Subject: Robot vacuum and mop for our home range

Hello,

We sell household appliances and need a robot vacuum and mop for flats with hard floors, rugs and pets. Owners want the floor swept and wiped daily without moving furniture. We plan 30,000 a year.

It must run under furniture with 95 mm of room, turn on the spot inside a 400 mm circle (soft bristles may reach further) and weigh at most 5 kg. It travels at 0.25 m/s or more and crosses door sills of 18 mm. Rugs with up to 10 mm of pile are vacuumed in the same run and must stay dry.

We want 4,500 Pa at the fan, exhaust air filtered to class H13, and room for 250 ml of dust and 70 ml of water. It should wipe a path at least 220 mm wide and press on the floor with at least 8 N in all. The rating plate will say 14.4 V and 76 W, with every drive at its rating. On the lowest suction, on hard floor with the mop at rest, it must run for 4.5 hours.

It has to map rooms in the dark, stop at stairs, notice a knock from ahead or from the side, and stop when lifted. Owners must be able to clear wound hair from the pick-up without tools.

It backs into our existing station, whose nest takes a round back of 165 mm radius and is open below 25 mm. Measured from the robot's centre and the floor:
- 20 V charging contacts 21 mm to each side at the rear, 33 to 41.5 mm high; a full charge may take 8 hours
- an infrared beacon at the middle of the rear, 36 mm high
- water filling at the rear, a 10 mm opening 82.5 mm to the right, 68 mm high
- dust emptying at the left flank, a 12 x 21 mm opening 58 mm behind the centre, 43 mm high

Please send us a worked-out design.

Kind regards

## Design

**What the floor asks of it**

The load cases are mopping at full pressure, an 18 mm sill with the mop raised, a rug, and being lifted by hand. I work with 4.3 kg, or 42 N.

**Decisions**

1. **Round body, scanner behind the nose.** The nest fixes the rear radius at 165 mm, and a full circle has no corners to catch as the robot turns. The upright fan and its motor reach 75.6 mm, so the lid ends at 86. A scanner on the lid would add its 13.5 mm turning head and reach 99.5, over the 95 limit. It therefore looks through a 70 mm window in the bumper, with a line laser at each side. The price is a view of about 90 degrees, so the robot must turn to map what lies behind it.

2. **Two spinning pads at the rear.** One 220 mm disc behind the roller head, which ends 14 mm behind the centre, would reach 234 mm back and leave the 200 mm turning radius. Two 125 mm pads, 126 apart, wipe 251 mm. They turn in opposite directions, so their drag torques cancel. A 1 mm gap stays between them.

3. **The mop motor also lifts the pad.** A separate lift motor for each pad would add two motors and their leads. Instead, running forward, the worm wheel drives a cross pin in the spindle. Running backward, a one-way clutch holds a slotted sleeve, and ramps of 36 mm pitch raise the pin 13 mm in 130 degrees. A spring presses each pad down: 0.39 N/mm x 13.25 mm = 5.2 N. With the disc's and spindle's weight, friction needs 5.7 N x 0.5 x 44 mm = 0.13 N m. The motor gives 0.009 x 40 x 0.5 (worm losses) = 0.18 N m.

4. **Drive wheels on sprung arms.** With the castor on an 18 mm sill, the tail comes down on the raised pads' rear edge, and a fixed axle would hang 18 − 31 x 117/275 = 5 mm in the air. Each 70 mm wheel therefore sits on a 60 mm arm that drops 30 mm. The spring must stay weak. In mopping, each wheel carries about 8 N, and spring plus module weight push down with about 6 N (8.4 N x 33/60 = 4.6 N from the spring). A stronger spring would raise the pads.
   - Three stages of 12 to 48 teeth give 64:1. Mopping drag of 7 N needs 7 x 0.035/2 = 0.12 N m a wheel, of 0.15 rated.
   - On the sill, 19 N x 30.6 mm = 0.58 N m, of 0.6 peak. That is thin, so the motor's stall torque must show a reserve. The edge also asks for a grip of 30.6/17 = 1.8, which only the tyre's lugs could give.
   - The axle runs in two 686 bearings. The nearer one sees 19 x 16.9/12.4 = 26 N, and a 10 N sideways push at the tyre adds 10 x 35/12.4 = 28 N. Together that is 54 N, against a static rating of over 300 N for its size.

5. **A floating roller head with a still seal at the bin.** The 40 mm roller must follow rugs and sills, so its head hinges 63 mm ahead of the roller and rises 8 mm. At full rise the throat moves 9.8 mm up and 4.3 mm forward. A foam face seal squeezed 1.2 mm would lose the bin. So the bin seals on a fixed inlet plate, and a silicone bellows takes the motion. The roller motor gears down 8:1. An estimated 4 N on carpet needs 4 x 0.5 x 0.02 = 0.04 N m, of 0.06 rated.

6. **Battery in front, fan behind, weight beside the castor.** With the pads lifted, wheels and castor carry the robot, so its centre of mass must lie ahead of the axle. A castor at the rear would stand among the pads. A sintered weight of 20 cm² x 31 mm, 0.41 kg, moves the centre forward by 0.41 x 110/4.3 = 10 mm. That leaves an estimated 10 to 13 mm ahead. A tenth of the mass is ballast; I accept it.

7. **Eight cells, 14.4 V and 5.2 Ah.** That is 75 Wh. Four cells would give half the run. The controller keeps the mops at 100 rpm and the roller at 900: at 180 and 1,100 the robot would draw 81 W, over the plate's 76.

8. **Air and water.** Air passes the bin, a mesh, a foam, the H13 cartridge, a duct, the fan and a rear grille. A duct leads from the bin to the left flank for the station, and a rubber flap shuts that port while the robot cleans. Water runs from a side tank through a pump to a nozzle over each disc.

9. **Feeling its way.** The bumper covers the front half and moves 4 mm. Its two switches face 45 degrees outward, so knocks from ahead and from the side both reach one. A head-on knock trips them at 2.3 mm. Four infrared sensors watch for stairs. A switch over each wheel arm trips at 28 of the arm's 30 mm of drop, so lifting stops the drives.

10. **Side brush.** Three tufts reach 78 mm from their axis. At an assumed 0.1 N each they need 0.023 N m, of 0.03 rated; the train is 38:1.

**Bought parts**

Motors, fan, pump, valves, scanner, sensors, battery, bearings, clutches, filters and magnets.

**Leads and hoses**

The main board lies over the battery, with a keyed socket for each device along its edges. The pump alone has its type of socket, so no motor lead fits it. Leads pass outside the bin's well. Hoses are 2 x 4 mm, and none joins the top shell; only the leads of key and speaker have to be unplugged when it comes off.

**Making, at 30,000 a year**

- Shells, wheel and belly covers, ducts and wheel hubs: PC-ABS, injection moulded, with walls mostly of 2 to 3 mm.
- Gear cases, wheel arms and their covers: PA6-GF30, moulded, for stiff pin and bearing seats.
- Spur gears: moulded, acetal against PA6 but for one acetal pair in the side brush drive. The acetal worm wheels are hobbed after moulding.
- Bin and filter door: clear PC. Tank: PP, welded.
- Bellows, fan seat and exhaust boot: moulded silicone.
- Roller core and blades: extruded. Gaskets and cloths: die cut.
- Axles, mop spindles and castor stem: cold headed. Worms: turned brass. Bumper spring and contacts: stamped.

**Assembly and service**

1. Fit floor sensors, castor, weight, bumper spring and contacts to the chassis.
2. Lay in the wheel arms with their covers and springs, then the roller head with bellows and inlet plate.
3. Add side brush drive, ducts, mop drives, fan, pump and tank.
4. Add switches, scanner, lasers and main board; plug in the leads.
5. Close the top shell with eight screws, slide on the bumper and screw on its lower strip.
6. From below, fit battery, bottom cover, roller, guard, side brush and pads. Drop in the bin and lay on the lid.

The owner lifts off the lid (magnets), takes out the bin, pulls off the pads (magnets) and unlatches the guard with two fingers to free the roller.

**Check against the brief**

| Target | Verdict |
|---|---|
| 95 mm of room | Met: 86 |
| 400 mm turning circle | Met: 2 x (114 + 62.5) = 353, over the pads |
| 5 kg | Met: 4.3 |
| 0.25 m/s | Met without slip: 82 rpm x 220 mm = 0.30. Grip while mopping is to be tested: 7 N of drag on 16 N of wheel load asks for a friction of 0.44 on a wet floor; if it slips, the pads' springs must be softer |
| 18 mm sill | To be tested; the nose clears 20, but wheel torque is thin, the grip on the edge hangs on the tyres' lugs, and while the castor is up the tail rests on the raised pads and each wheel presses down with only about 6 N. The castor's 35-degree cheeks then need about 18 x tan 35 = 13 N of push. At 6.5 N each, the drive presses the wheels on their trailing arms down by 6.5 x 35/60 = 3.8 N more, so that asks for a friction of at least 6.5/9.8 = 0.7. If they slip, they must press harder while the pads are up, or the pads rise higher |
| Dry rugs, 10 mm pile | To be tested: pads lift 13, which clears the pile by 3 only if wheels and castor sink in alike; a castor 2.2 mm higher uses that up, and the lift must then grow |
| 4,500 Pa | Met: fan rated 5,000 |
| H13 | Cartridge meets it; leakage past the seals to be tested |
| 250 ml dust | Met: about 300 (352 ml of room less the filter pocket) |
| 70 ml water | Met: about 80 (60 in the tank, 21 in its sump) |
| 220 mm path | Met: 251, less the 1 mm gap |
| 8 N on the floor | Met: 10.4, and about 9 with both pads dipped 1.5 mm |
| 14.4 V, 76 W | 14.4 V met; 76 W not shown, and still to be measured, as the sum hangs on an assumed efficiency that the motor makers' curves must confirm: fan 40 and the rest 5 leave 31 for the brushed motors. They give 2.6 for the wheels, 5.7 for the roller, 0.5 for the side brush, 3.1 for the mops and 3.1 for the worms' loss, 15.0 in all. Their own loss follows torque, not speed, so I keep it as at 180 and 1,100 rpm, where they would give 21.3: at an assumed efficiency of 60% it is 21.3/0.6 − 21.3 = 14.2. That makes 45 + 15.0 + 14.2 = 74.2 and leaves 1.8 for the spur gears' loss. The low speeds may cost some wiping and pick-up |
| 4.5 hours | To be tested; allows 75/4.5 = 16.6 W, against which the draw of fan, motors and electronics is still to be added up |
| 8-hour charge | Met: 5.2 Ah at 1 A, about 6 hours with the taper |
| Mapping in the dark | To be tested, with the narrow view |
| Stairs, knocks, lifting | Sensors fitted; response to be tested |
| Hair, without tools | Met for the roller. Open for the side brush: its hub must snap on, unless you count the roller alone as the pick-up |
| Station | Met in place: openings, contacts and receiver lie as given. At the back only the pads pass 165 mm, and raised they end 20.5 high, under the 25. The contacts sit about 2 mm inside the shell, the filler valve about 9; the station's reach is to be tested |

Weak spots: the side brush needs a screwdriver. It isn't shown that the greased worm holds a raised pad: its 5.7-degree lead needs a friction of 0.09. If the pad creeps down, the lead must be smaller. The bellows' life is untested.

design.py (build123d, millimetres) builds the pieces and their assembly, and ends with product, the parts list, where each made piece names the folder of its shop programs. Its other words: bodies: what moves as one, the first standing still; joins: how the copies of a body hold; joints: a tree, each at 0 in the pose drawn; stops: copies that meet at the end of a range; loops: pins that close a linkage; couples: gears, screws, belts and cables; followers: pushed along until they touch; rolls: how it runs on the floor; springs: their two ends; cables: drawn only; order: each copy with the way it comes from, and how far; show: about six seconds of the product at work; along: threaded on before the wire is fixed; bends: pressed aside as the other moves; limbs: a latch, tab or flap that bends as part of its piece; yearly: how many are made in a year; spec: the ratings, loads, sizes and flows of such a product; drives: what moves each axis. Part 1 of 5:

FILE: design.py
"""Concept VR4050 Optimus, robot vacuum and mop. It faces -y; its left side is +x."""
import math
from functools import cache

from build123d import *


DRAFT, FINE, NOTCH, STALK = 1, 0.75, 4, 3  # degrees: walls; bosses, ribs and bores; notches in a parting; the stalks of barbs, beside which steel shuts on steel
WALL, THICK, SKIN, RIB = 2, 2.5, 3, 1.6  # small housings; large ones; top shell; ribs
CORNER, BIG_CORNER, ROOT, ROUND = WALL / 2, THICK / 2, RIB / 2, 3  # radii: inside corners of small housings and of large ones; roots of ribs and rings; outside corners
SIDES = (1, -1)  # left, right
PILOT, CLEAR, BOSS = 2.3, 3.3, 6  # for thread-forming screws 2.9
SMALL_PILOT, SMALL_CLEAR, SMALL_BOSS = 1.7, 2.6, 4.8  # for thread-forming screws 2.2
SUNK_HEAD, SUNK = 5.5, 0.2  # countersunk screws 2.9, ISO 7050: the head, and how far it lies under the face
FILLED_PILOT = 1.95  # for screws 2.2 in glass-filled nylon
PRESS, TIGHT, PIN_PRESS, GLUE, PLAY = 0.05, 0.09, 0.02, 0.1, 0.2  # on the diameter, in mouldings; what is pressed has a knurl or a shoulder too

# Skin
RADIUS, HEIGHT = 165, 86
LID_REAR_R, LID_FRONT_R, LID_T = 164, 154, 3.5
EAR, EAR_SLANT = (164, 5), 35  # where the rear wall ends, and the slant of the step there
DECK, SKIRT_Z = 81, 23
STEP_R, FLANGE_R, FLANGE_Z = 146, 154.5, 73.5  # the flange that carries the bumper
BUMPER_Z, BUMPER_TOP, SEAM_Z, BUMPER_END = 26, 83, 70, -6
PROW_Z, PROW_Y = 20.5, (-150, -120)  # the lower edge sweeps up at the nose, to pass over a sill of 20
LEDGE_R, LEDGE_Z = 150.5, 75.7
BUMPER_IN, BUMPER_RIM = (162.5, 161.5), (163.5, 160.9)  # inner radius at the foot and under the ledge; radii of the top rim
WINDOW, WINDOW_Z, PANE_T = (70, 22), 54, 1.5
BROW, BROW_Z, BROW_DEEP, BROW_WEB = (150, 1.2), 74, 0.7, (56, 4)  # the groove over the window, and the place and width of the two webs that break it
LID_NOTCH = (30, 153, 72.5)  # under the lid's rear edge, for a finger: width, back, floor
SIDE_WINDOW, SIDE_WINDOW_AT = (12, 7), (-42, 63.5)
KEY_Y, KEY, KEY_RING, KEY_PITCH = -73, (47, 15), (56, 22), 32
KEY_BOARD, KEY_BOARD_Z, KEY_SCREW_X, KEY_SOCKET_Y, KEY_TRAVEL, KEY_FLOAT = (74, 22), 75, 32, 1.5, 0.25, 0.3
BRUSH_AT, BRUSH_R, BRUSH_TIP, BRUSH_ANGLE = (-100, -102), 78, 16, -112

# Chassis
BELLY, FLOOR, REAR_FLOOR, RIM = 13.5, 16.5, 25, 30
CHASSIS_R, CHASSIS_REAR_R = 158, 162.2
PAD_STEP = [(88, 28), (100, 40)]  # the corners of the step up to the rear floor
SKID_Y, SKID_ANGLE = -144, 30  # the slope on which the nose rides up a sill
BAY, BAY_TOP = (-68.5, -97, 68.5, -56), 53.5  # for a pack of eight 18650 cells
BATTERY = (133, 38, 38)
SHELL_POST_Z, LID_MAGNET, DISC_MAGNET = 40, (4, 2), (6, 3)
BUMP_TRAVEL, BUMP_PIN, STRIP_Z, NOSE_TAB, NOSE_STOP = 4, 4, 11.2, 14, 25
BUMP_PIVOT, BUMP_GUIDE = (0, -154), (153.5, -14)
# A pad inside each shoulder of the bumper works a switch and then meets a buttress, whichever way the knock comes
PAD_SLANT, PAD_OUT, PAD_SPAN, PAD_FOOT = 45, 154, (25.5, 33), 45  # degrees from the nose that it faces; its distance, its edges along that face, its lower end
PAD_STROKE = BUMP_TRAVEL * math.cos(math.radians(PAD_SLANT))
BUMP_SWING = round(math.degrees(PAD_STROKE / (PAD_SPAN[1] - BUMP_PIVOT[1] * math.sin(math.radians(PAD_SLANT)))), 2)
TONGUE_R, TONGUE_ARC = 163.7, (12, 48)  # degrees from the nose
LEAF_Y, LEAF_Z, LEAF_T, LEAF_H = -150.5, 32.5, 0.4, 6.5
SWITCH_PITCH, SWITCH_T, SWITCH_HINGE, SWITCH_LIFT = 9.5, 6.4, (-8.6, 7.6), 12.5  # the lever trips 7.5 degrees in, and may be pressed flat
BUMP_SWITCH, BUMP_PRESSED = (125, -77.5, 60), 1.6  # the pad holds the lever in by so many degrees: it trips after 1.6 of the pad's 2.8
DROP_SWITCH = (116.5, -36.8, 61)  # the arm's flag trips it at 28 of the wheel's 30 of drop
CASTOR_Y, CASTOR_TRAIL, CASTOR_R, SWIVEL_R, CASTOR_ROOF, STEM_SEAT = -125, 8, 9, 20, 26.5, 35
SCANNER_Y, SCANNER_Z, LASER_AT, LASER_PEG = -132, 38, (27, -133, 44), -9
CARPET_AT, CARPET_D = (-32, -112), 12
CLIFF_NOSE, CLIFF_Z = (12, 5), 21.5
WEIGHT_H, WEIGHT_HOLE, WEIGHT_POSTS = 31, BOSS + 0.8, [(70, -118), (98, -103)]
WEIGHT_SEAT, WEIGHT_SINK, WEIGHT_SINK_DRAFT = 26, 10, 8  # the screws' heads lie sunk in the weight, away from the aerial

# Drive wheels
TRACK, TYRE_R, TYRE_W, HUB_R, LUGS = 230, 35, 18, 29.5, 18
ARM_X, ARM_LENGTH, ARM_DROP, ARM_RIM, ARM_TOP = 125, 60, 30, 7.5, 17.3
HORN, HORN_R, HORN_X, SPRING_END = 33, 4, 131, 29
FLAG_X, FLAG_TOP, BUTTRESS_X = 121, 34, 118.8
JOURNAL_R, STUB_R = 14.2, 4
COVER_ROOF = 60
WHEEL_WELL = [(106, -74.5, 1.5), (133.8, -73, 3), (139.8, -57, -3), (141.5, -50, 2), (140.5, 34.5, 3), (106, 36, 1.5)]
WHEEL_SCREWS = [(107, -82.5), (115.5, -82.5), (110, 44), (136, 44)]
WALL_SENSOR, WALL_SENSOR_PEG = (140, -27), -12
MODULE, LAST_MODULE, PINION, WHEEL, SHIFT, BACKLASH = 0.6, 0.8, 12, 48, 0.3, 0.1
GEAR_PIN, PIN_FLOOR = 2, 0.6  # the pins stand in blind holes
STAGE, LAST_STAGE = MODULE * (PINION + WHEEL) / 2, LAST_MODULE * (PINION + WHEEL) / 2
ARM_PINS = [(STAGE - ARM_LENGTH, 0), (-LAST_STAGE, 0)]
ARM_SCREWS = [(-53, 14.5), (-53, -14.5), (21, 14.5), (21, -14.5)]
PLANE_1, PLANE_2, PLANE_3 = 2.6, 6.2, 9.8  # the wheels of a gear train, above the motor's face
AXLE_D, AXLE_END, AXLE_BEARINGS, AXLE_GEAR_W = 6, 5, (-8, 4.4), 4.5
BEARING_686, BEARING_683 = (6, 8.2, 13, 5), (3, 4.3, 7, 3)  # bore, inner ring, outside, width
MOTOR_370 = dict(d=24.4, body=30.8, tabs=3.5, shaft=2, reach=7, boss=6.4, boss_high=1.8, pitch=17, thread=3)
MOTOR_385 = dict(d=27.7, body=37.8, tabs=5, shaft=2.3, reach=12, boss=10, boss_high=2, pitch=16, thread=2.5)

# Roller head, about the roller's axis
ROLLER_Y, ROLLER_R, CORE_R, CORE_HALF, CORE_BORE = -15, 20, 11, 79, 8
HOOD_R, HOOD_ENDS, CHIMNEY_FRONT, CHIMNEY_TOP = 21.5, (-92, 84), -1, 40.3
HEAD_PIVOT, HEAD_ARM_X, HEAD_PEG, HEAD_STOP, FLOAT = -63, 74.5, 4, (23, -9), (-2.6, 7.2)  # it rises 8 over a sill
THROAT, THROAT_R, THROAT_Y, THROAT_Z = (50, 15), 4, 17, 29.5
LATCH_X, LATCH_Y, LATCH_LEAF, GUARD_Z, MOUTH = 52, 25, 22, -16, 16
GUARD_LIP, GUARD_RAMP = 28.5, 32  # how far the guard's ramp reaches ahead, and its slope
HEAD_CASE_X, HEAD_RIM, ROLLER_TEETH, SQUARE = 86.5, 10.4, 24, 4
HEAD_MOTOR, IDLER_ANGLE = (-21, 34), 62
HEAD_SCREWS = [(-24, 13), (26, 9), (10, 45)]

# Side brush drive, along its train from the brush's axis
BRUSH_MODULE, BRUSH_PINION, BRUSH_WHEEL, BRUSH_TRAIN = 0.5, 11, 37, -32
BRUSH_STAGE = BRUSH_MODULE * (BRUSH_PINION + BRUSH_WHEEL) / 2
BRUSH_RIM, BRUSH_PLANES, BRUSH_ARM_Z = 30.2, (19.1, 23.2, 26.3), 6.5
BRUSH_EARS = [(-5, 16), (12, 17), (52, -6)]

# Mop drives, about the spindle with the motor toward +x
MOP_AT, MOP_TURN, PAD_D, PAD_T, LIFT = (63, 95), 31, 125, 3, 13
WORM_MODULE, WORM_D, WORM_TEETH, WORM_Z, WORM_HALF, WORM_FACE = 0.8, 8, 40, 41, 7, 6
WORM_Y = (WORM_MODULE * WORM_TEETH + WORM_D) / 2
WORM_LEAD = math.pi * WORM_MODULE
WORM_HELIX = math.degrees(math.atan(WORM_MODULE / WORM_D))
WORM_HUB, WORM_JOURNAL = (6, 16.8), (3, 12)  # diameter, end
MOTOR_PLATE, MOTOR_PLATE_T, CRADLE = 24, 1.5, 14
MOP_MOTOR_X, MOP_TUB_R, MOP_TUB_Z, TOWER_Z, TOWER_TOP = 19, 17.8, 31, 60, 73
MOP_EARS = [(24, 0.5), (24, 39.5), (-17, -17)]
MOP_JOINTS, MOP_SPIGOT, MOP_LUG = [(-18.5, 13), (21, -7.5)], (4, 1.2), 3  # where cover and case are spigoted and screwed together
RAMP, RAMP_PITCH, RAMP_TOP, CROSS_PIN, CROSS_PIN_Z = (8.6, 11.2), 36, 53.5, 2.5, 37.5
DIP = 1.5  # how far a pad can follow the floor down
LIFT_TURN, DIP_TURN = 360 * LIFT / RAMP_PITCH, 360 * DIP / RAMP_PITCH
SLEEVE_BORE, SLEEVE_Z, SLOT_W, SLOT_TOP, SLOT_SAW = 6.1, (33, 71.5), 2.7, 53, 63
CLUTCH, SHIM = (10, 14, 10), (10.1, 14, 1)  # bore, outside, width: one-way roller clutch; shim washer
SPINDLE_D, SPINDLE_ENDS, HEXAGON, DISC_TOP = 6, (4.5, 68), 5, 9.3
MOP_SENSOR_X, MOP_SENSOR_PEG, NOZZLE_AT, DRAIN_AT = -10.5, 4.5, (43, 109), (-47, 126)
BUSH_D, BUSH_L = 10, 6  # sintered bush 6 x 10 x 6
SEAL_Z, SEAL_L, WHEEL_SKIRT = 22.5, 2, 14.3

# Air and water
BIN_HALF, BIN_FRONT, BIN_RIM, BIN_REAR, BIN_TOP = 73, 16, 67, 68, 80.5
BIN_Z = (REAR_FLOOR + BIN_TOP) / 2
WELL_X, WELL_TOP = 77.5, 58
HANDLE_AT, HANDLE_BAR, HANDLE_PIN, SCOOP = (42, 76), (7, 3), (3, 6), (30, -10, 72.5)  # its pivot; its bar; the deck's scoop: width, front, floor
GASKET_T, GASKET_SQUEEZE, FLAP_T = 3, 0.8, 1  # soft open-cell foam, 8 kPa at this squeeze
FILTER, FILTER_Z = (84, 36), 51
DUCT_Y, DUCT_TOP, DUCT_EAR_Z = (BIN_REAR + WALL + GASKET_T - GASKET_SQUEEZE, 81.5), 37, 33
DUCT_SCREWS = [(-13, 141), (13, 141)]
FAN_Y, FAN_R, FAN_Z, FAN_INLET, FAN_EAR_Z = 115, 33, 39, 30, 45
FAN_SCREWS = [(37, 99), (-37, 99), (-29, 140)]
OUTLET, OUTLET_AT = (28, 18), (17, 151.5, 53)
GRILLE, GRILLE_PITCH, GRILLE_SLOTS, BOOT_HALF, BOOT_WALL = (2.2, 16), 4.5, 15, 34.5, 1.5
PORT, PORT_AT, PORT_X, PORT_END = (14, 23), (58, 43), 75.1, 159.3  # the duct's outer face stands square to the radius, at PORT_END
BIN_PORT, BIN_PORT_Y, PORT_FLAP, PORT_FLAP_Y, PORT_FLAP_X = (11, 19), 57.5, (16, 22), 56.5, 71.8
INLET_Z = ROLLER_R + THROAT_Z
INLET_FLAP, INLET_FLAP_Z = (54, 22), INLET_Z + 1.5
# The bin seals on a plate that stands still; the bellows between that plate and the hood takes the head's float
INLET_GASKET_T, INLET_SQUEEZE, INLET_GASKET = 4, 1.2, (1, 5)  # its inner and outer edge, from the inlet's
INLET_PLATE_Y = BIN_FRONT - INLET_GASKET_T + INLET_SQUEEZE - WALL  # its front
INLET_PLATE_W, INLET_PLATE_FOOT, FOOT_TAB, TOP_TAB = 65, 48, 24, 12
BELLOWS_L, BELLOWS_WALL, FOLD, FOLD_R = INLET_PLATE_Y - ROLLER_Y - THROAT_Y, 0.6, 10, 1.2
BEAD_W, BEAD_T, BEAD_SQUEEZE, BEAD_SEAT = 1.5, 2.5, 0.5, (1.9, 0.8)  # the rebate that it lies in: width, depth
RING_WALL, RING_BARB = 1.1, (24, 0.5, 1.5)  # a barb's width, height and length
RING_GAP = BEAD_T - BEAD_SQUEEZE - BEAD_SEAT[1]  # between a ring's flange and the wall
PORT_SCREWS = [(88, 43.8), (134.5, 72.2)]
TANK = [(-146, 51, 3), (-89, 51, 3), (-82, 76, -4), (-78, 86, 3), (-78, 129.5, 3), (-87, 129.5, 3), (-108, 111, 3), (-131, 83, 3)]
SUMP = [(-144, 51.5, 3), (-89.5, 51.5, 3), (-89.5, 65, 3), (-139, 65, 3)]
TANK_WALL, TANK_Z, TANK_TOP, SUMP_Z = 1.6, 57, 76, 33
TANK_SCREWS, TANK_OVERFLOW, TANK_OUTLET, HOSE = [(-118, 57), (-138, 57)], (121.5, 68.5), (112, 68), 4
PUMP_AT, PUMP_ANGLE, PUMP_EARS, PUMP_Z = (47, 138), 126, 13.5, 45
FILLER_AT, VALVE_D, VALVE_RIM, LEVEL_SENSOR = (-82.5, 68), 7, 10, (-95, 41)  # the filler sits in the tank's rear wall
CONTACT_ANGLE, CONTACT_R, CONTACT_Z, CONTACT = 7.5, 154, 33, (16, 8.5, 0.5)
CONTACT_PEG, PEG_D = (-5.5, -2.2), 2
DOCK_AT, DOCK_PEG, DOCK_WINDOW, DOCK_Z = (0, 150), (-5.5, 0), (16, 7), 36  # the receiver that steers the robot backward into its station
SPEAKER_AT, SPEAKER_D = (118, 62), 28

# Main board
BOARD_Z, BOARD_T, BOARD_HOLE = 61, 1.6, 2.7
BOARD = (-90, -106, 90, -56)
BOARD_SCREWS = [(-64, -88), (66, -81), (-28, -62), (28, -62), (21.5, -92)]
BATTERY_SOCKET, VH, VH_PITCH = (32.5, -101), (11.8, 8.5, 16.5), 3.96  # JST VH, 3 poles, on the underside
PLUGS = {"PH": (2, 7.6, 4.8, 0.95), "GH": (1.25, 4.05, 4.25, 1.6), "SH": (1, 4.25, 2.9, 1)}  # JST, side entry: pitch, depth, height, end wall
SOCKET_INSET = {"PH": 0, "GH": 0.9, "SH": 0.8}  # from the board's edge
SOCKETS = {
    "right mop": ("PH", 2, 90, -78), "right mop sensor": ("SH", 3, 90, -70.8), "level sensor": ("SH", 3, 90, -63.6), "dock receiver": ("SH", 4, 90, -56), "fan": ("PH", 7, 90, -43.3),
    "contacts": ("PH", 3, 90, -14), "pump": ("GH", 2, 90, -5), "speaker": ("SH", 2, 90, 2), "left mop sensor": ("SH", 3, 90, 9), "left mop": ("PH", 2, 90, 17), "roller": ("PH", 2, 90, 39),
    "left rear drop sensor": ("SH", 3, 0, -61), "left wheel switch": ("SH", 2, 0, -68), "left wheel": ("PH", 6, 0, -79), "left bumper switch": ("SH", 2, 0, -90),
    "right rear drop sensor": ("SH", 3, 180, -61), "right wheel switch": ("SH", 2, 180, -68), "right wheel": ("PH", 6, 180, -79), "right bumper switch": ("SH", 2, 180, -90), "wall sensor": ("SH", 3, 180, -97),
    "side brush": ("PH", 2, -90, -60), "right front drop sensor": ("SH", 3, -90, -39), "carpet sensor": ("SH", 3, -90, -31.8), "right line laser": ("SH", 4, -90, -24),
    "scanner": ("PH", 5, -90, -13), "key": ("PH", 4, -90, 0), "left line laser": ("SH", 4, -90, 10), "left front drop sensor": ("SH", 3, -90, 18)}


def polar(r, degrees, about=(0, 0)):
    return about[0] + r * math.cos(math.radians(degrees)), about[1] + r * math.sin(math.radians(degrees))


def both(*spots):
    """Each spot on the left and on the right."""
    return [(s * x, y) for s in SIDES for x, y in spots]


def shoulder(out, along):
    """A spot on the left shoulder, by its distance in the way that the bumper's pad faces, and along the pad."""
    return polar(along, PAD_SLANT, polar(out, PAD_SLANT - 90))


def socket_spot(name):
    family, _, way, along = SOCKETS[name]
    return polar(-SOCKET_INSET[family], way, {0: (BOARD[2], along), 90: (along, BOARD[3]), 180: (BOARD[0], along), -90: (along, BOARD[1])}[way])


def bearing_to(a, b):
    return math.degrees(math.atan2(b[1] - a[1], b[0] - a[0]))


def flat(place, spots):
    """Spots of a sub-assembly in the robot's plan."""
    return [tuple((place * Pos(x, y)).position)[:2] for x, y in spots]


FRONT_POST = (48, -113)
SHELL_SCREWS = both(FRONT_POST, (28, -48), (92, 21), (64, 140))
BOTTOM_SCREWS = both((22, -104.5), (40, -49), (92, -72))
BUMPER_SCREWS = both(*[polar(160.3, a - 90) for a in (8, 50.5, 80)])
MAGNETS = both((100, -88), (46, 118))
LID_PEGS = both((120, -20))
LEAF_SCREWS = both((7, -141))
SCANNER_SCREWS = both((10, -111))
PEG_SCREWS = both((81, ROLLER_Y + HEAD_PIVOT - 4.4))
PUMP_SCREWS = [polar(s * PUMP_EARS, PUMP_ANGLE, PUMP_AT) for s in SIDES]
IDLER_AT = polar(MODULE * (ROLLER_TEETH + WHEEL) / 2, IDLER_ANGLE)
HEAD_GEAR_AT = polar(STAGE, bearing_to(IDLER_AT, HEAD_MOTOR) - math.degrees(math.acos(math.dist(IDLER_AT, HEAD_MOTOR) / 2 / STAGE)), IDLER_AT)

# Where the sub-assemblies stand
ARM = {s: Plane((s * ARM_X, 0, TYRE_R), (0, 1, 0), (s, 0, 0)).location for s in SIDES}
HEAD = Pos(0, ROLLER_Y, ROLLER_R)
HEAD_CASE = HEAD * Plane.YZ.offset(HEAD_CASE_X).location
ROLLER = HEAD * Plane.YZ.location
BRUSH = Pos(*BRUSH_AT) * Rot(Z=BRUSH_TRAIN)
MOP = {s: Pos(s * MOP_AT[0], MOP_AT[1]) * Rot(Z=90 - s * (90 + MOP_TURN)) for s in SIDES}
CLIFFS = [*[Pos(*polar(150.8, 15 * s - 90), CLIFF_Z) * Rot(Z=15 * s) for s in SIDES], *[Pos(152.5 * s, 19, FLOOR) * Rot(Z=90) for s in SIDES]]
CONTACTS = [Rot(Z=-s * CONTACT_ANGLE) * Pos(0, CONTACT_R, CONTACT_Z) for s in SIDES]
MOP_SCREWS = [spot for s in SIDES for spot in flat(MOP[s], [(x, s * y) for x, y in MOP_EARS])]
REARWARD = Plane((0, 0, 0), (-1, 0, 0), (0, 1, 0))  # sketches seen from behind: -x across, z up
FLIP = Rot(X=180)  # a screw that goes in from below, or a part that hangs
TURNED_OVER = Pos(Z=SWITCH_T) * FLIP
BUMP_SWITCHES = [Pos(*BUMP_SWITCH) * Rot(Z=180 + PAD_SLANT), Pos(-BUMP_SWITCH[0], *BUMP_SWITCH[1:]) * Rot(Z=-PAD_SLANT) * TURNED_OVER]
DROP_SWITCHES = [Pos(*DROP_SWITCH) * TURNED_OVER, Pos(-DROP_SWITCH[0], *DROP_SWITCH[1:]) * Rot(Z=180)]
PORT_FACE = Plane(Rot(Z=math.degrees(math.asin(PORT_AT[0] / (PORT_END + 1)))) * Pos(PORT_END, 0, PORT_AT[1]) * Rot(Y=-DRAFT) * Plane.YZ.location)


# ---------------------------------------------------------------- sketches and features
def outline(*corners, grow=0):
    """The outline that runs anticlockwise round circles (x, y, r); a negative radius is a hollow corner."""
    rings = [(Vector(x, y), r + grow) for x, y, r in corners]
    pairs = list(zip(rings, rings[1:] + rings[:1]))
    normals = [math.atan2((b - a).Y, (b - a).X) - math.acos((ra - rb) / (b - a).length) for (a, ra), (b, rb) in pairs]
    edges = []
    for k, ((a, ra), (b, rb)) in enumerate(pairs):
        start, end = normals[k - 1], normals[k]
        turn = (end - start) % math.tau if ra > 0 else -((start - end) % math.tau)
        ways = [Vector(math.cos(t), math.sin(t)) for t in (start, start + turn / 2, end)]
        edges += [Edge.make_three_point_arc(*[a + way * ra for way in ways]), Edge.make_line(a + ways[2] * ra, b + ways[2] * rb)]
    return Face(Wire(edges))


def rect(x0, y0, x1, y1, r=0):
    x0, x1, y0, y1 = *sorted((x0, x1)), *sorted((y0, y1))
    if r:
        return outline((x0 + r, y0 + r, r), (x1 - r, y0 + r, r), (x1 - r, y1 - r, r), (x0 + r, y1 - r, r))
    return polygon((x0, y0), (x1, y0), (x1, y1), (x0, y1))


def panel(size, at=(0, 0), r=0, grow=0):
    w, h = size[0] / 2 + grow, size[1] / 2 + grow
    return rect(at[0] - w, at[1] - h, at[0] + w, at[1] + h, r)


def pill(size, at=(0, 0), grow=0):
    half, r = (size[0] - size[1]) / 2, size[1] / 2
    return outline((at[0] - half, at[1], r), (at[0] + half, at[1], r), grow=grow)


def polygon(*points):
    return Face(Wire.make_polygon(points))


def disc(d, at=(0, 0)):
    return Pos(*at) * Face(Wire.make_circle(d / 2))


def prism(face, z0, z1, draft=DRAFT, r=0):
    """The face at z0, drawn to z1 and narrowing on the way; r rounds the edges there."""
    solid = Solid.extrude_taper(face, (0, 0, abs(z1 - z0)), draft) if draft else Solid.extrude(face, (0, 0, abs(z1 - z0)))
    solid = solid.fillet(r, edges_at(solid, abs(z1 - z0))) if r else solid
    return Pos(Z=z0) * (solid if z1 > z0 else solid.mirror(Plane.XY))


def edges_at(shape, z):
    """The edges that lie level at that height."""
    return [edge for edge in shape.edges() if all(abs(edge.position_at(t).Z - z) < 0.001 for t in (0, 0.5, 1))]


def rounded(solid, z, r):
    """The same solid with a radius on all edges but those of its foot, which lies at z."""
    return solid.fillet(r, [edge for edge in solid.edges() if edge not in edges_at(solid, z)])


def rooted(solid, z, r):
    """A wall or boss that stands on a floor at z, with a radius round its root."""
    room = solid.bounding_box()
    floor = prism(rect(room.min.X - 2 * r, room.min.Y - 2 * r, room.max.X + 2 * r, room.max.Y + 2 * r), z, z + math.copysign(1, z - room.center().Z), 0)
    whole = (floor + solid).solid()
    return (whole.fillet(r, [edge for edge in edges_at(whole, z) if room.min.X - r < edge.center().X < room.max.X + r and room.min.Y - r < edge.center().Y < room.max.Y + r]) - floor).solid()


def cone(d, at, z0, z1, draft=0):
    """Diameter d at z0, narrowing toward z1."""
    base, h = Plane((*at, z0), (1, 0, 0), (0, 0, z1 - z0)), abs(z1 - z0)
    return Solid.make_cone(d / 2, d / 2 - lean(h, draft), h, base) if draft else Solid.make_cylinder(d / 2, h, base)


def lean(height, draft=DRAFT):
    return abs(height) * math.tan(math.radians(draft))


def pad(faces, z0, z1, draft=DRAFT, on=Plane.XY, mode=Mode.ADD, r=0):
    add([on.location * prism(f, z0, z1, draft, r) for f in (faces if isinstance(faces, list) else [faces])], mode=mode)


def pocket(faces, z0, z1, draft=DRAFT, on=Plane.XY, r=0):
    pad(faces, z0, z1, draft, on, Mode.SUBTRACT, r)


def bosses(spots, d, z0, z1, draft=FINE, on=Plane.XY):
    """Round bosses that rise from z0 and are d across at z1."""
    add([on.location * cone(d, at, z1, z0, -draft) for at in spots])


def holes(spots, d, z0, z1, draft=0, on=Plane.XY):
    add([on.location * cone(d, at, z0, z1, draft) for at in spots], mode=Mode.SUBTRACT)


def seats(spots, d, z0, z1, lead=0.4):
    """Bores that fit, with a lead-in chamfer at their mouth, z0."""
    holes(spots, d, z0, z1)
    holes(spots, d + 2 * lead, z0, z0 + math.copysign(lead, z1 - z0), 45)


def turned(*points, mode=Mode.ADD):
    """Revolves a profile of (radius, z) about the z axis."""
    add(Solid.revolve(Plane.XZ.location * polygon(*points), 360, Axis.Z), mode=mode)


def barrel(x0, x1, r, y, z, side=1, draft=DRAFT):
    """The half of a cylinder along x that lies above or below its axis, with draft on its ends."""
    whole = Plane.YZ.location * cone(2 * r, (y, z), x0 - 1, x1 + 1)
    return (whole & prism(rect(x0, y - r - 2, x1, y + r + 2), z, z + side * (r + 1), draft)).solid()


def ribs(lines, z0, z1):
    """Ribs between pairs of spots, the same on the left and on the right."""
    pad([Pos(*a) * Rot(Z=bearing_to(a, b)) * rect(0, -RIB / 2, math.dist(a, b), RIB / 2) for s in SIDES for a, b in ([(s * x, y) for x, y in line] for line in lines)], z0, z1, FINE)


def pegs(spots, z, d=PEG_D):
    """Pegs that keep a part from turning about its one screw."""
    bosses(spots, d - GLUE, z, z + 1.5, 0)


def tab_slot(wide, y, z0, z1, lead=0.5):
    """For a tab of the inlet plate, which bears on the slot's front at y; the mouth, z0, has a lead-in."""
    size, at = (wide + 2 * PLAY, WALL + PLAY), (0, y + (WALL + PLAY) / 2)
    pocket(panel(size, at), z0, z1, 0)
    pocket(panel(size, at, grow=lead), z0, z0 + math.copysign(lead, z1 - z0), 45)


def screw_caps(spots, z0, z1):
    """Hollow ears that sit over the chassis's bosses."""
    bosses(spots, 10, z0, z1 + WALL, DRAFT)
    holes(spots, BOSS + 0.8, z0, z1, DRAFT)
    holes(spots, CLEAR, z1, z1 + WALL)


def teeth(module, count, shift=0):
    """Involute teeth of 20 degrees; the first stands on +x."""
    pitch, angle = module * count / 2, math.radians(20)
    base, root, tip = pitch * math.cos(angle), pitch + module * (shift - 1.25), pitch + module * (shift + 1)
    involute = lambda r: math.tan(math.acos(base / r)) - math.acos(base / r)
    half = lambda r: math.degrees((module * (math.pi / 2 + 2 * shift * math.tan(angle)) - BACKLASH / 2) / (2 * pitch) + involute(pitch) - involute(max(r, base)))
    start = max(root, base)
    flank, edges = [start, (start + tip) / 2, tip], []
    for k in range(count):
        middle, step = 360 * k / count, 360 / count
        for way in SIDES:
            edges.append(Edge.make_three_point_arc(*[polar(r, middle + way * half(r)) for r in flank]))
            if start > root:
                edges.append(Edge.make_line(polar(root, middle + way * half(root)), polar(start, middle + way * half(root))))
        edges.append(Edge.make_line(polar(tip, middle - half(tip)), polar(tip, middle + half(tip))))
        edges.append(Edge.make_line(polar(root, middle + half(root)), polar(root, middle + step - half(root))))
    face = Face(Wire(edges))
    return face if face.normal_at().Z > 0 else -face


def meshed(angle, count, at, other_count, other_at):
    """The angle at which a second gear's teeth lie in the gaps of the first."""
    line = bearing_to(at, other_at)
    return line + 180 + 180 / other_count - (angle - line) * count / other_count


def mirrored(shape, plane):
    with BuildPart() as piece:
        add(shape)
        mirror(about=plane, mode=Mode.REPLACE)
    return piece.part


# ---------------------------------------------------------------- skin
def ear_line(s, x, ahead=0):
    """A point on the slanted step between the rear wall and the bumper."""
    return s * x, EAR[1] - ahead - (EAR[0] - x) * math.tan(math.radians(EAR_SLANT))


def behind_step(ahead=0):
    far = RADIUS + 15
    return polygon(ear_line(-1, far, ahead), ear_line(-1, 130, ahead), ear_line(1, 130, ahead), ear_line(1, far, ahead), (far, far), (-far, far))


def stepped_plan(rear, front, inset=0):
    """The plan of lid and top shell: a large rear half, a smaller front half."""
    with BuildSketch() as plan:
        Circle(rear - inset)
        add(behind_step(-inset / math.cos(math.radians(EAR_SLANT))), mode=Mode.INTERSECT)
        Circle(front - inset)
    return plan.sketch.face()


def front_arc(r, ahead):
    with BuildSketch() as plan:
        Circle(r)
        add(behind_step(ahead), mode=Mode.SUBTRACT)
    return plan.sketch.face()


@cache
def make_lid():
    under = HEIGHT - LID_T
    with BuildPart() as lid:
        pad(stepped_plan(LID_REAR_R, LID_FRONT_R), DECK, HEIGHT)
        fillet(lid.edges().group_by(Axis.Z)[-1], 1.2)
        pocket(stepped_plan(LID_REAR_R, LID_FRONT_R, SKIN), DECK, under)
        with BuildSketch(Plane.XY.offset(under)):  # ribs that bear on the deck
            for r in (44, 108):
                add(disc(2 * r + RIB) - disc(2 * r - RIB))
            with PolarLocations(92, 6):
                Rectangle(96, RIB)
        extrude(amount=DECK - under)
        bosses(MAGNETS, LID_MAGNET[0] + 3, under, DECK, 0)
        seats(MAGNETS, LID_MAGNET[0] + GLUE, DECK, DECK + LID_MAGNET[1])
        bosses(LID_PEGS, 3.5, under, DECK - SKIN, DRAFT)
        pocket(pill(KEY_RING, (0, KEY_Y), 0.3), under, HEIGHT, FINE)
    return lid.part


def rear_openings(depth=RADIUS + 1):
    """Exhaust grille, contact notches, the dock receiver's window and the way to the filler, cut from behind."""
    grille = [panel(GRILLE, (GRILLE_PITCH * (k - GRILLE_SLOTS // 2), OUTLET_AT[2])) for k in range(GRILLE_SLOTS)]
    notches = [rect(x - 9.2, SKIRT_Z, x + 9.2, CONTACT_Z + CONTACT[1] + 0.7) for x, _ in flat(CONTACTS[0], [(0, 9)]) + flat(CONTACTS[1], [(0, 9)])]
    filler = disc(VALVE_RIM, (-FILLER_AT[0], FILLER_AT[1]))
    return [REARWARD.location * prism(f, y, depth, 0) for y, faces in ((152.5, [*grille, *notches, panel(DOCK_WINDOW, (0, DOCK_Z), 2)]), (131, [filler])) for f in faces]


def port_opening(depth=RADIUS):
    return Plane.YZ.location * prism(panel(PORT, PORT_AT, 2, -1), 143, depth, 0)


DECK_RIBS = [[(28, -48), (92, 21)], [(28, -48), HEAD_STOP], [(28, -48), (100, -48)], [FRONT_POST, (100, -88)], [FRONT_POST, (FRONT_POST[0], -48)], [FRONT_POST, (0.5, -130)]]


def wall_ends():
    """The cones on which the rear wall's returns end, under the deck and over the chassis's rim; they lean, as the mould's parting follows them."""
    return [cone(2 * (r + lean(top - SKIRT_Z, NOTCH)), (0, 0), SKIRT_Z, top, NOTCH) for r, top in ((STEP_R + 1.5, FLANGE_Z), (CHASSIS_REAR_R + 0.1, RIM + 0.5))]


def well_notches():
    """In the bin's well, over the inlet plate and over the fan duct."""
    front, rear = BIN_FRONT - 1, DUCT_Y[0] - 1
    return [prism(rect(-THROAT[0] / 2 - 9, front - 5, THROAT[0] / 2 + 9, front + 3), WELL_TOP + 0.3, SCOOP[2] - WALL, NOTCH),
            prism(rect(-FILTER[0] / 2 - 7, rear - 3, FILTER[0] / 2 + 7, rear + 5), WELL_TOP + 0.3, DECK - SKIN - 2.5, NOTCH)]


@cache
def make_top_shell():
    under, recess = DECK - SKIN, KEY_BOARD_Z - WALL
    (_, stop_y), rise = HEAD_STOP, math.radians(FLOAT[1])
    stop_z = ROLLER_R + CHIMNEY_TOP / math.cos(rise) + (stop_y + 4 - ROLLER_Y - HEAD_PIVOT) * math.tan(rise)
    front, rear, bar = BIN_FRONT - 1, DUCT_Y[0] - 1, BIN_FRONT - HANDLE_BAR[0] - 1.5
    bar_floor, scoop, notch = BIN_TOP - HANDLE_BAR[1], rect(-SCOOP[0] / 2, SCOOP[1], SCOOP[0] / 2, front + 4, 3), LID_NOTCH[0] / 2
    inside_step = prism(disc(2 * (STEP_R - SKIN)), FLANGE_Z, under, r=WALL)
    with BuildPart() as shell:
        with BuildPart():  # rear wall, with its slanted ends
            pad(stepped_plan(RADIUS, STEP_R - 8), SKIRT_Z, DECK)
            inside = stepped_plan(RADIUS, STEP_R - 8, SKIN)
            pocket(inside.fillet_2d(ROUND, [v for v in inside.vertices() if abs(v.X) > FLANGE_R]), SKIRT_Z, under, r=SKIN / 2)
            add([*wall_ends(), inside_step], mode=Mode.SUBTRACT)
        with BuildPart():  # front half of the deck, and the flange under the bumper's ledge
            pad(disc(2 * STEP_R), FLANGE_Z, DECK, r=ROUND)
            pad(front_arc(FLANGE_R, -1.5), FLANGE_Z, DECK, 0, mode=Mode.INTERSECT)
            with BuildPart():
                add(rooted(cone(2 * (STEP_R - lean(WALL)), (0, 0), FLANGE_Z + WALL, DECK - ROUND - 0.5, DRAFT), FLANGE_Z + WALL, CORNER))
                pad(disc(2 * FLANGE_R), FLANGE_Z, FLANGE_Z + WALL, 0)
                pad(front_arc(FLANGE_R + 1, 12), FLANGE_Z, DECK, 0, mode=Mode.INTERSECT)
            add(inside_step, mode=Mode.SUBTRACT)
        # Under the lid
        with BuildPart():  # the bin's well comes down on the chassis's, and shuts the works and the leads off
            add(rooted(prism(rect(-WELL_X - WALL, front - WALL, WELL_X + WALL, rear + WALL, 3), under, WELL_TOP + 0.3, FINE), under, CORNER))
            add(well_notches(), mode=Mode.SUBTRACT)
        pad(rect(-WELL_X - WALL, bar - WALL, WELL_X + WALL, front + 3, 3), under, bar_floor - WALL, FINE)
        pad(rect(-SCOOP[0] / 2 - WALL, SCOOP[1] - WALL, SCOOP[0] / 2 + WALL, front + 4, 3), under, SCOOP[2] - WALL, FINE)
        pocket(rect(-WELL_X - 0.3, front, WELL_X + 0.3, rear, 1), DECK, WELL_TOP + 0.3, FINE)
        pocket(rect(-WELL_X + 0.8, bar, WELL_X - 0.8, front + 3, 1), DECK, bar_floor, FINE)  # the handle lies here
        pocket(scoop, DECK, SCOOP[2], FINE)  # and a finger gets under it here
        tab_slot(TOP_TAB, INLET_PLATE_Y, SCOOP[2] - WALL, SCOOP[2])
        pad((rect(-notch - WALL, LID_NOTCH[1] - WALL, notch + WALL, RADIUS + 9, 5) & disc(2 * RADIUS - 5)).face(), under, LID_NOTCH[2] - WALL, FINE)
        pocket(rect(-notch, LID_NOTCH[1], notch, RADIUS + 9, 3), DECK, LID_NOTCH[2])
        pocket([Rot(Z=s * (PAD_SLANT + 11)) * rect(-14, -FLANGE_R - 1, 14, -STEP_R - 3) for s in SIDES], FLANGE_Z, FLANGE_Z + WALL, 0)  # for the bumper's pads
        pad(panel(KEY_BOARD, (0, KEY_Y), 4, 3.5), under, recess)
        bosses(both((KEY_SCREW_X, KEY_Y)), BOSS, recess, recess - 5)
        pocket(panel(KEY_BOARD, (0, KEY_Y), 2, 1.5), DECK, KEY_BOARD_Z)
        pocket(panel((14, 22), (0, KEY_Y), 1), KEY_BOARD_Z, recess, 0)
        holes(both((KEY_SCREW_X, KEY_Y)), PILOT, KEY_BOARD_Z, recess - 5)
        ribs(DECK_RIBS, under, under - 4)
        add([rooted(cone(10, at, SHELL_POST_Z, under, -FINE), under, CORNER) for at in SHELL_SCREWS])
        holes(SHELL_SCREWS, 7.2, DECK, SHELL_POST_Z + THICK, FINE)
        holes(SHELL_SCREWS, CLEAR, SHELL_POST_Z + THICK, SHELL_POST_Z)
        bosses(both(HEAD_STOP), 8, under, stop_z)  # the roller head's upper stops
        holes(both(HEAD_STOP), 4.6, DECK, stop_z + WALL, FINE)
        bosses(MAGNETS, LID_MAGNET[0] + 4, under, DECK - LID_MAGNET[1] - 1.5, 0)
        seats(MAGNETS, LID_MAGNET[0] + GLUE, DECK, DECK - LID_MAGNET[1])
        holes(LID_PEGS, 4, DECK, under)
        holes(both(MOP_AT), SPINDLE_D + 2, DECK, under)
        bosses([SPEAKER_AT], SPEAKER_D + 3.4, under, under - 2.5, 0)
        holes([SPEAKER_AT], SPEAKER_D + PLAY, under - 2.5, under)
        holes([SPEAKER_AT], SPEAKER_D - 4, under, under + 1)  # room for the cone's stroke
        holes([SPEAKER_AT, *[polar(r, 360 * k / n, SPEAKER_AT) for r, n in ((5, 6), (9.8, 12)) for k in range(n)]], 3, DECK, under)
        pocket(Pos(*SPEAKER_AT) * Rot(Z=bearing_to((0, 0), SPEAKER_AT)) * rect(SPEAKER_D / 2, -10, RADIUS, 10, 2), DECK, DECK - SKIN / 2)  # the sound leaves under the lid's rim
        add([*rear_openings(), port_opening()], mode=Mode.SUBTRACT)
    return shell.part


def bumper_inside(z):
    return BUMPER_IN[0] + (BUMPER_IN[1] - BUMPER_IN[0]) * (z - BUMPER_Z) / (LEDGE_Z - BUMPER_Z)


def front_window(depth=RADIUS + 1):
    """The bevelled opening for the lasers."""
    bevel = 20
    return Plane.XZ.location * prism(pill(WINDOW, (0, WINDOW_Z), lean(depth - RADIUS + 2, bevel)), depth, RADIUS - 9, bevel)


def brow(depth=RADIUS + 1):
    """The groove over the window, in three lengths."""
    (half, high), (web, wide) = (BROW[0] / 2, BROW[1] / 2), BROW_WEB
    spans = [(-half, -web - wide / 2), (wide / 2 - web, web - wide / 2), (web + wide / 2, half)]
    return [(prism(rect(x0, -depth, x1, -RADIUS / 2), BROW_Z - high, BROW_Z + high, 0) - cone(2 * (BUMPER_RIM[0] + 0.15 - BROW_DEEP), (0, 0), SEAM_Z, HEIGHT)).solid() for x0, x1 in spans]


def side_window(depth=RADIUS + 1):
    return Plane.YZ.location * prism(panel(SIDE_WINDOW, SIDE_WINDOW_AT, 2), -152, -depth, 0)


def tongues(inner, grow=0):
    """Where the bumper reaches down behind its strip, between the screws, and backs it against a knock."""
    first, last = TONGUE_ARC[0] - grow, TONGUE_ARC[1] + grow
    band = disc(2 * (TONGUE_R + grow / 2)) - disc(2 * inner)
    return [(band & polygon((0, 0), *[polar(2 * RADIUS, s * a - 90) for a in (first, last)][::s])).face() for s in SIDES]


@cache
def make_bumper():
    (rim_out, rim_in), (near, far) = BUMPER_RIM, PAD_SPAN
    face, web = PAD_OUT - lean(LEDGE_Z + 0.2 - COVER_ROOF, FINE), (near + far) / 2
    tee = [(face, near), (face + 2.2, near), (face + 2.2, web - 1.1), (160.6, web - 1.1), (160.2, web + 1.1), (face + 2.2, web + 1.1), (face + 2.2, far), (face, far)]
    with BuildPart() as bumper:
        with BuildSketch(Plane.XZ) as section:
            with BuildLine():
                Polyline((rim_in, BUMPER_TOP), (rim_in - 0.2, LEDGE_Z + WALL), (LEDGE_R, LEDGE_Z + WALL), (LEDGE_R, LEDGE_Z + 0.1), (BUMPER_IN[1], LEDGE_Z - 0.15), (BUMPER_IN[0], BUMPER_Z),
                         (RADIUS, BUMPER_Z), (RADIUS - 0.5, SEAM_Z), (rim_out + 0.2, SEAM_Z + 0.6), (rim_out, BUMPER_TOP), close=True)
            make_face()
            fillet(section.vertices().group_by(Axis.Y)[-1], 1)
            fillet([v for v in section.vertices() if abs(v.X - rim_in) < 1 and LEDGE_Z - 1 < v.Y < LEDGE_Z + WALL + 1], ROOT)  # both roots of the ledge
        revolve(axis=Axis.Z)
        pad(rect(-RADIUS - 9, -RADIUS - 9, RADIUS + 9, BUMPER_END), BUMPER_Z, HEIGHT, mode=Mode.INTERSECT)
        with BuildPart(mode=Mode.SUBTRACT):  # the ledge ends on a slant, like the lid's step
            pad(behind_step(10), LEDGE_Z - 1, LEDGE_Z + WALL + 1, 0)
            pad(disc(2 * (rim_in - 0.3 - ROOT)), LEDGE_Z - 1, LEDGE_Z + WALL + 1, 0, mode=Mode.INTERSECT)
        # Inside
        pad([polygon(*[(s * x, y) for x, y in (shoulder(*p) for p in tee)][::s]) for s in SIDES], LEDGE_Z + 0.2, PAD_FOOT, FINE)  # the pads, each on a web
        pad([outline((x, y, SMALL_BOSS / 2), (x * 1.005, y * 1.005, SMALL_BOSS / 2)) for x, y in BUMPER_SCREWS], BUMPER_Z + 8, BUMPER_Z, FINE)
        holes(BUMPER_SCREWS, SMALL_PILOT + 0.1, BUMPER_Z, BUMPER_Z + 6.5, FINE)
        pad(tongues(BUMPER_IN[0] + 0.05), BUMPER_Z, BUMPER_Z - WALL)
        add([front_window(), side_window(), *brow()], mode=Mode.SUBTRACT)
    return bumper.part


def strip_side():
    """The strip as seen from the side: it sweeps up at the prow, and its ends lean, as the mould's parting follows them."""
    ahead = -RADIUS - 1
    side = polygon((ahead, PROW_Z), (PROW_Y[0], PROW_Z), (PROW_Y[1], STRIP_Z), (BUMPER_END - lean(BUMPER_Z - STRIP_Z, NOTCH), STRIP_Z), (BUMPER_END, BUMPER_Z), (ahead, BUMPER_Z))
    return Plane.YZ.location * prism(side, -RADIUS - 1, RADIUS + 1, 0)


@cache
def make_bumper_strip():
    top, pin, r = BELLY - 0.3, BUMP_PIN / 2, 4
    sway, nod = (BUMP_GUIDE[1] - BUMP_PIVOT[1]) * math.radians(BUMP_SWING), BUMP_GUIDE[0] * math.radians(BUMP_SWING)
    x, y = BUMP_GUIDE
    with BuildPart() as strip:
        with BuildSketch(Plane.XZ):
            with BuildLine():
                Polyline((RADIUS - r, STRIP_Z), (CHASSIS_R, STRIP_Z), (CHASSIS_R, top), (BUMPER_IN[0] - 0.2, top), (BUMPER_IN[0], BUMPER_Z), (RADIUS, BUMPER_Z), (RADIUS - 0.15, STRIP_Z + r))
                RadiusArc((RADIUS - 0.15, STRIP_Z + r), (RADIUS - r, STRIP_Z), r)
            make_face()
        revolve(axis=Axis.Z)
        pocket((disc(2 * BUMPER_IN[0] - 0.4) & rect(-RADIUS, -RADIUS, RADIUS, PROW_Y[1] + 2)).face(), STRIP_Z, top, 0)  # the flange ends behind the prow
        bosses(BUMPER_SCREWS, 7.4, STRIP_Z, BUMPER_Z)
        # Tabs under the chassis, with slots for its three pins, which guide the bumper and take no knock
        pad(rect(-NOSE_TAB / 2, -RADIUS + 1, NOSE_TAB / 2, BUMP_PIVOT[1] + pin + THICK, 1), PROW_Z, PROW_Z + WALL, 0)
        pad([rect(s * (x - 7.2), y - 9, s * 159.5, BUMPER_END + 1, 1) for s in SIDES], STRIP_Z, top, 0)
        add(strip_side(), mode=Mode.INTERSECT)
        pocket(outline((0, BUMP_PIVOT[1] - BUMP_TRAVEL - 0.8, pin + 0.1), (*BUMP_PIVOT, pin + 0.1)), PROW_Z, PROW_Z + WALL, 0)
        pocket([rect(s * (x - pin - sway - 0.5), y - pin - BUMP_TRAVEL - 0.8, s * (x + pin + sway + 0.5), y + pin + nod + 0.6, 1) for s in SIDES], STRIP_Z, top, 0)
        pocket(tongues(BUMPER_IN[0] - 1, PLAY), BUMPER_Z, BUMPER_Z - WALL - PLAY)
        holes(BUMPER_SCREWS, 5, STRIP_Z, BUMPER_Z - WALL, FINE)
        holes(BUMPER_SCREWS, SMALL_CLEAR, BUMPER_Z - WALL, BUMPER_Z)
    return strip.part

def within_panes(inset=PANE_T):
    """The room inside the bumper's wall, less the thickness of its panes."""
    return Pos(Z=BUMPER_Z) * Solid.make_cone(BUMPER_IN[0] - inset, BUMPER_IN[1] - inset, LEDGE_Z - BUMPER_Z)


def pane(plan, plane):
    """A pane that lies against the inside of the bumper."""
    with BuildPart() as piece:
        add(within_panes(0) - within_panes())
        pad(plan, *plane[1:], 0, plane[0], Mode.INTERSECT)
    return piece.part


@cache
def make_front_window():
    return pane(pill(WINDOW, (0, WINDOW_Z), 1.5), (Plane.XZ, 140, RADIUS))


@cache
def make_side_window():
    return pane(panel(SIDE_WINDOW, SIDE_WINDOW_AT, 3, 2.5), (Plane.YZ, -140, -RADIUS))


KEY_FOOT, KEY_STOP, TACT_H = KEY_BOARD_Z + BOARD_T, 82, 5


@cache
def make_key_ring():
    with BuildPart() as ring:
        pad(pill(KEY_RING, grow=0.15), KEY_FOOT, HEIGHT)
        pad(pill((2 * KEY_SCREW_X + 8, 8)), KEY_FOOT, KEY_FOOT + WALL, 0)  # ears
        pocket(pill(KEY_RING, grow=-1.4), KEY_FOOT, KEY_STOP + KEY_FLOAT)
        pocket(pill(KEY, grow=PLAY), KEY_STOP + KEY_FLOAT, HEIGHT, FINE)
        pocket(pill(KEY, grow=2.6), HEIGHT, HEIGHT - 1.4, 60)
        holes(both((KEY_SCREW_X, 0)), CLEAR, KEY_FOOT, KEY_FOOT + WALL)
    return ring.part


@cache
def make_key():
    top, foot, pads = HEIGHT - 0.4, KEY_STOP - 1.2, both((KEY_PITCH / 2, 0))
    with BuildPart() as key:
        pad(pill(KEY), KEY_STOP, top, FINE)
        fillet(key.edges().group_by(Axis.Z)[-1], 0.6)
        pad(pill(KEY, grow=1.4), foot, KEY_STOP, 0)
        pocket(pill(KEY, grow=-1.4), foot, top - 1.6, r=ROOT)
        bosses(pads, 2.6, top - 1.6, KEY_FOOT + TACT_H)
        bosses(both((KEY[0] / 2, 0)), 2.2, foot, KEY_FOOT + KEY_TRAVEL + 0.2)  # feet that take a hard push off the switches
        holes(pads, 10, top, top - 0.3, 60)  # dishes for start and home
        pocket(pill((8, 1.4)), top, top - 0.4, 0)  # light bar
    return key.part


@cache
def make_key_board():
    with BuildPart() as board:
        pad(panel(KEY_BOARD), 0, BOARD_T, 0)
        holes(both((KEY_SCREW_X, 0)), 3.2, 0, BOARD_T)
    return board.part


# ---------------------------------------------------------------- chassis
def chassis_plan(inset=0):
    with BuildSketch() as plan:
        Circle(CHASSIS_REAR_R - inset)
        add(rect(-RADIUS, -RADIUS, RADIUS, EAR[1] + inset), mode=Mode.SUBTRACT)
        Circle(CHASSIS_R - inset)
        with Locations(*[(x, y + BUMP_TRAVEL / 2) for x, y in BUMPER_SCREWS]):  # room for the bumper's screws
            Circle(8.2 + inset, mode=Mode.SUBTRACT)
    return plan.sketch.face()


def over_pads(grow=0):
    """The raised part of the floor, under which the mop discs lift."""
    (x0, y0), (x1, y1), r = *PAD_STEP, 4
    step = [(x0 - 1.5, y0 + r, r), (x1 + 1.5, y1 - r, -r), (180, y1 + r, r), (180, 180, r)]
    return outline(*step, *[(-x, y, radius) for x, y, radius in reversed(step)], grow=grow)


def wheel_well(s, grow=0):
    return outline(*[(s * x, y, r) for x, y, r in WHEEL_WELL][::s], grow=grow)


def pivot_seats(s, side):
    """The two bearings of a wheel arm: their lower halves are in the chassis, their upper halves in its cover."""
    return [barrel(*sorted((s * x0, s * x1)), r + PLAY, -ARM_LENGTH, TYRE_R, side, NOTCH) for r, x0, x1 in ((JOURNAL_R, 100, 108), (STUB_R, 134, 141.5))]


def switch_posts(place):
    """Screw and peg of a microswitch."""
    return flat(place, [(-SWITCH_PITCH / 2, 0), (SWITCH_PITCH / 2, 0)])


def roller_opening():
    with BuildSketch() as plan:
        add(rect(-101.5, -44.4, 101.5, 11))
        add([rect(s * 44.5, -45.5, s * 101.5, 0) for s in SIDES])
        add([rect(s * (LATCH_X - LATCH_LEAF - 2), 0, s * (LATCH_X + 9), 23) for s in SIDES] + [rect(82, 0, 101.5, 16)])  # with room for a finger behind each latch
        fillet(plan.vertices(), 0.5)
    return plan.sketch.face()


def rim_gaps():
    """Beside the wheel wells, which stand for the rim there, and where the emptying duct passes it."""
    return [*[prism(rect(s * 130, -70, s * RADIUS, -13), RIM, FLOOR, NOTCH) for s in SIDES], prism(rect(140, PORT_AT[0] - 11, RADIUS, PORT_AT[0] + 11), RIM, REAR_FLOOR, NOTCH)]


def bin_wall(s):
    """One side of the bin's well, with its two returns."""
    x0, x1, y0, y1, t, r = WELL_X - 0.4, WELL_X + WALL, BIN_FRONT + 0.1, DUCT_Y[0] - 1.3, WALL + 0.4, 0.8
    corners = [(62.5 + r, y0 - t + r, r), (x1 - ROUND, y0 - t + ROUND, ROUND), (x1 - ROUND, y1 + t - ROUND, ROUND), (50 + r, y1 + t - r, r), (50 + r, y1 + r, r),
               (x0 - r, y1 - r, -r), (x0 - r, y0 + r, -r), (62.5 + r, y0 - r, r)]
    return outline(*[(s * x, y, radius) for x, y, radius in corners][::s])


def skid(y, z):
    """The wedge under the nose's slope, which starts at y and z."""
    return polygon((-RADIUS, z), (y, z), (-RADIUS, z + lean(RADIUS + y, SKID_ANGLE)))


FRONT_RIBS = [[(FRONT_POST[0], -98), FRONT_POST], [(20, -131), (27, -133)], [(27, -133), FRONT_POST], [(28, -55), (28, -48)], [(8, -156.5), (8, -145)], [(78.5, 21), (103.5, 21)], [(145, 1), (156, 1)]]
REAR_RIBS = [[(64, 140), (67, 146)], [(64, 140), (104, 116.5)], [(84, 83), (78, 72)]]
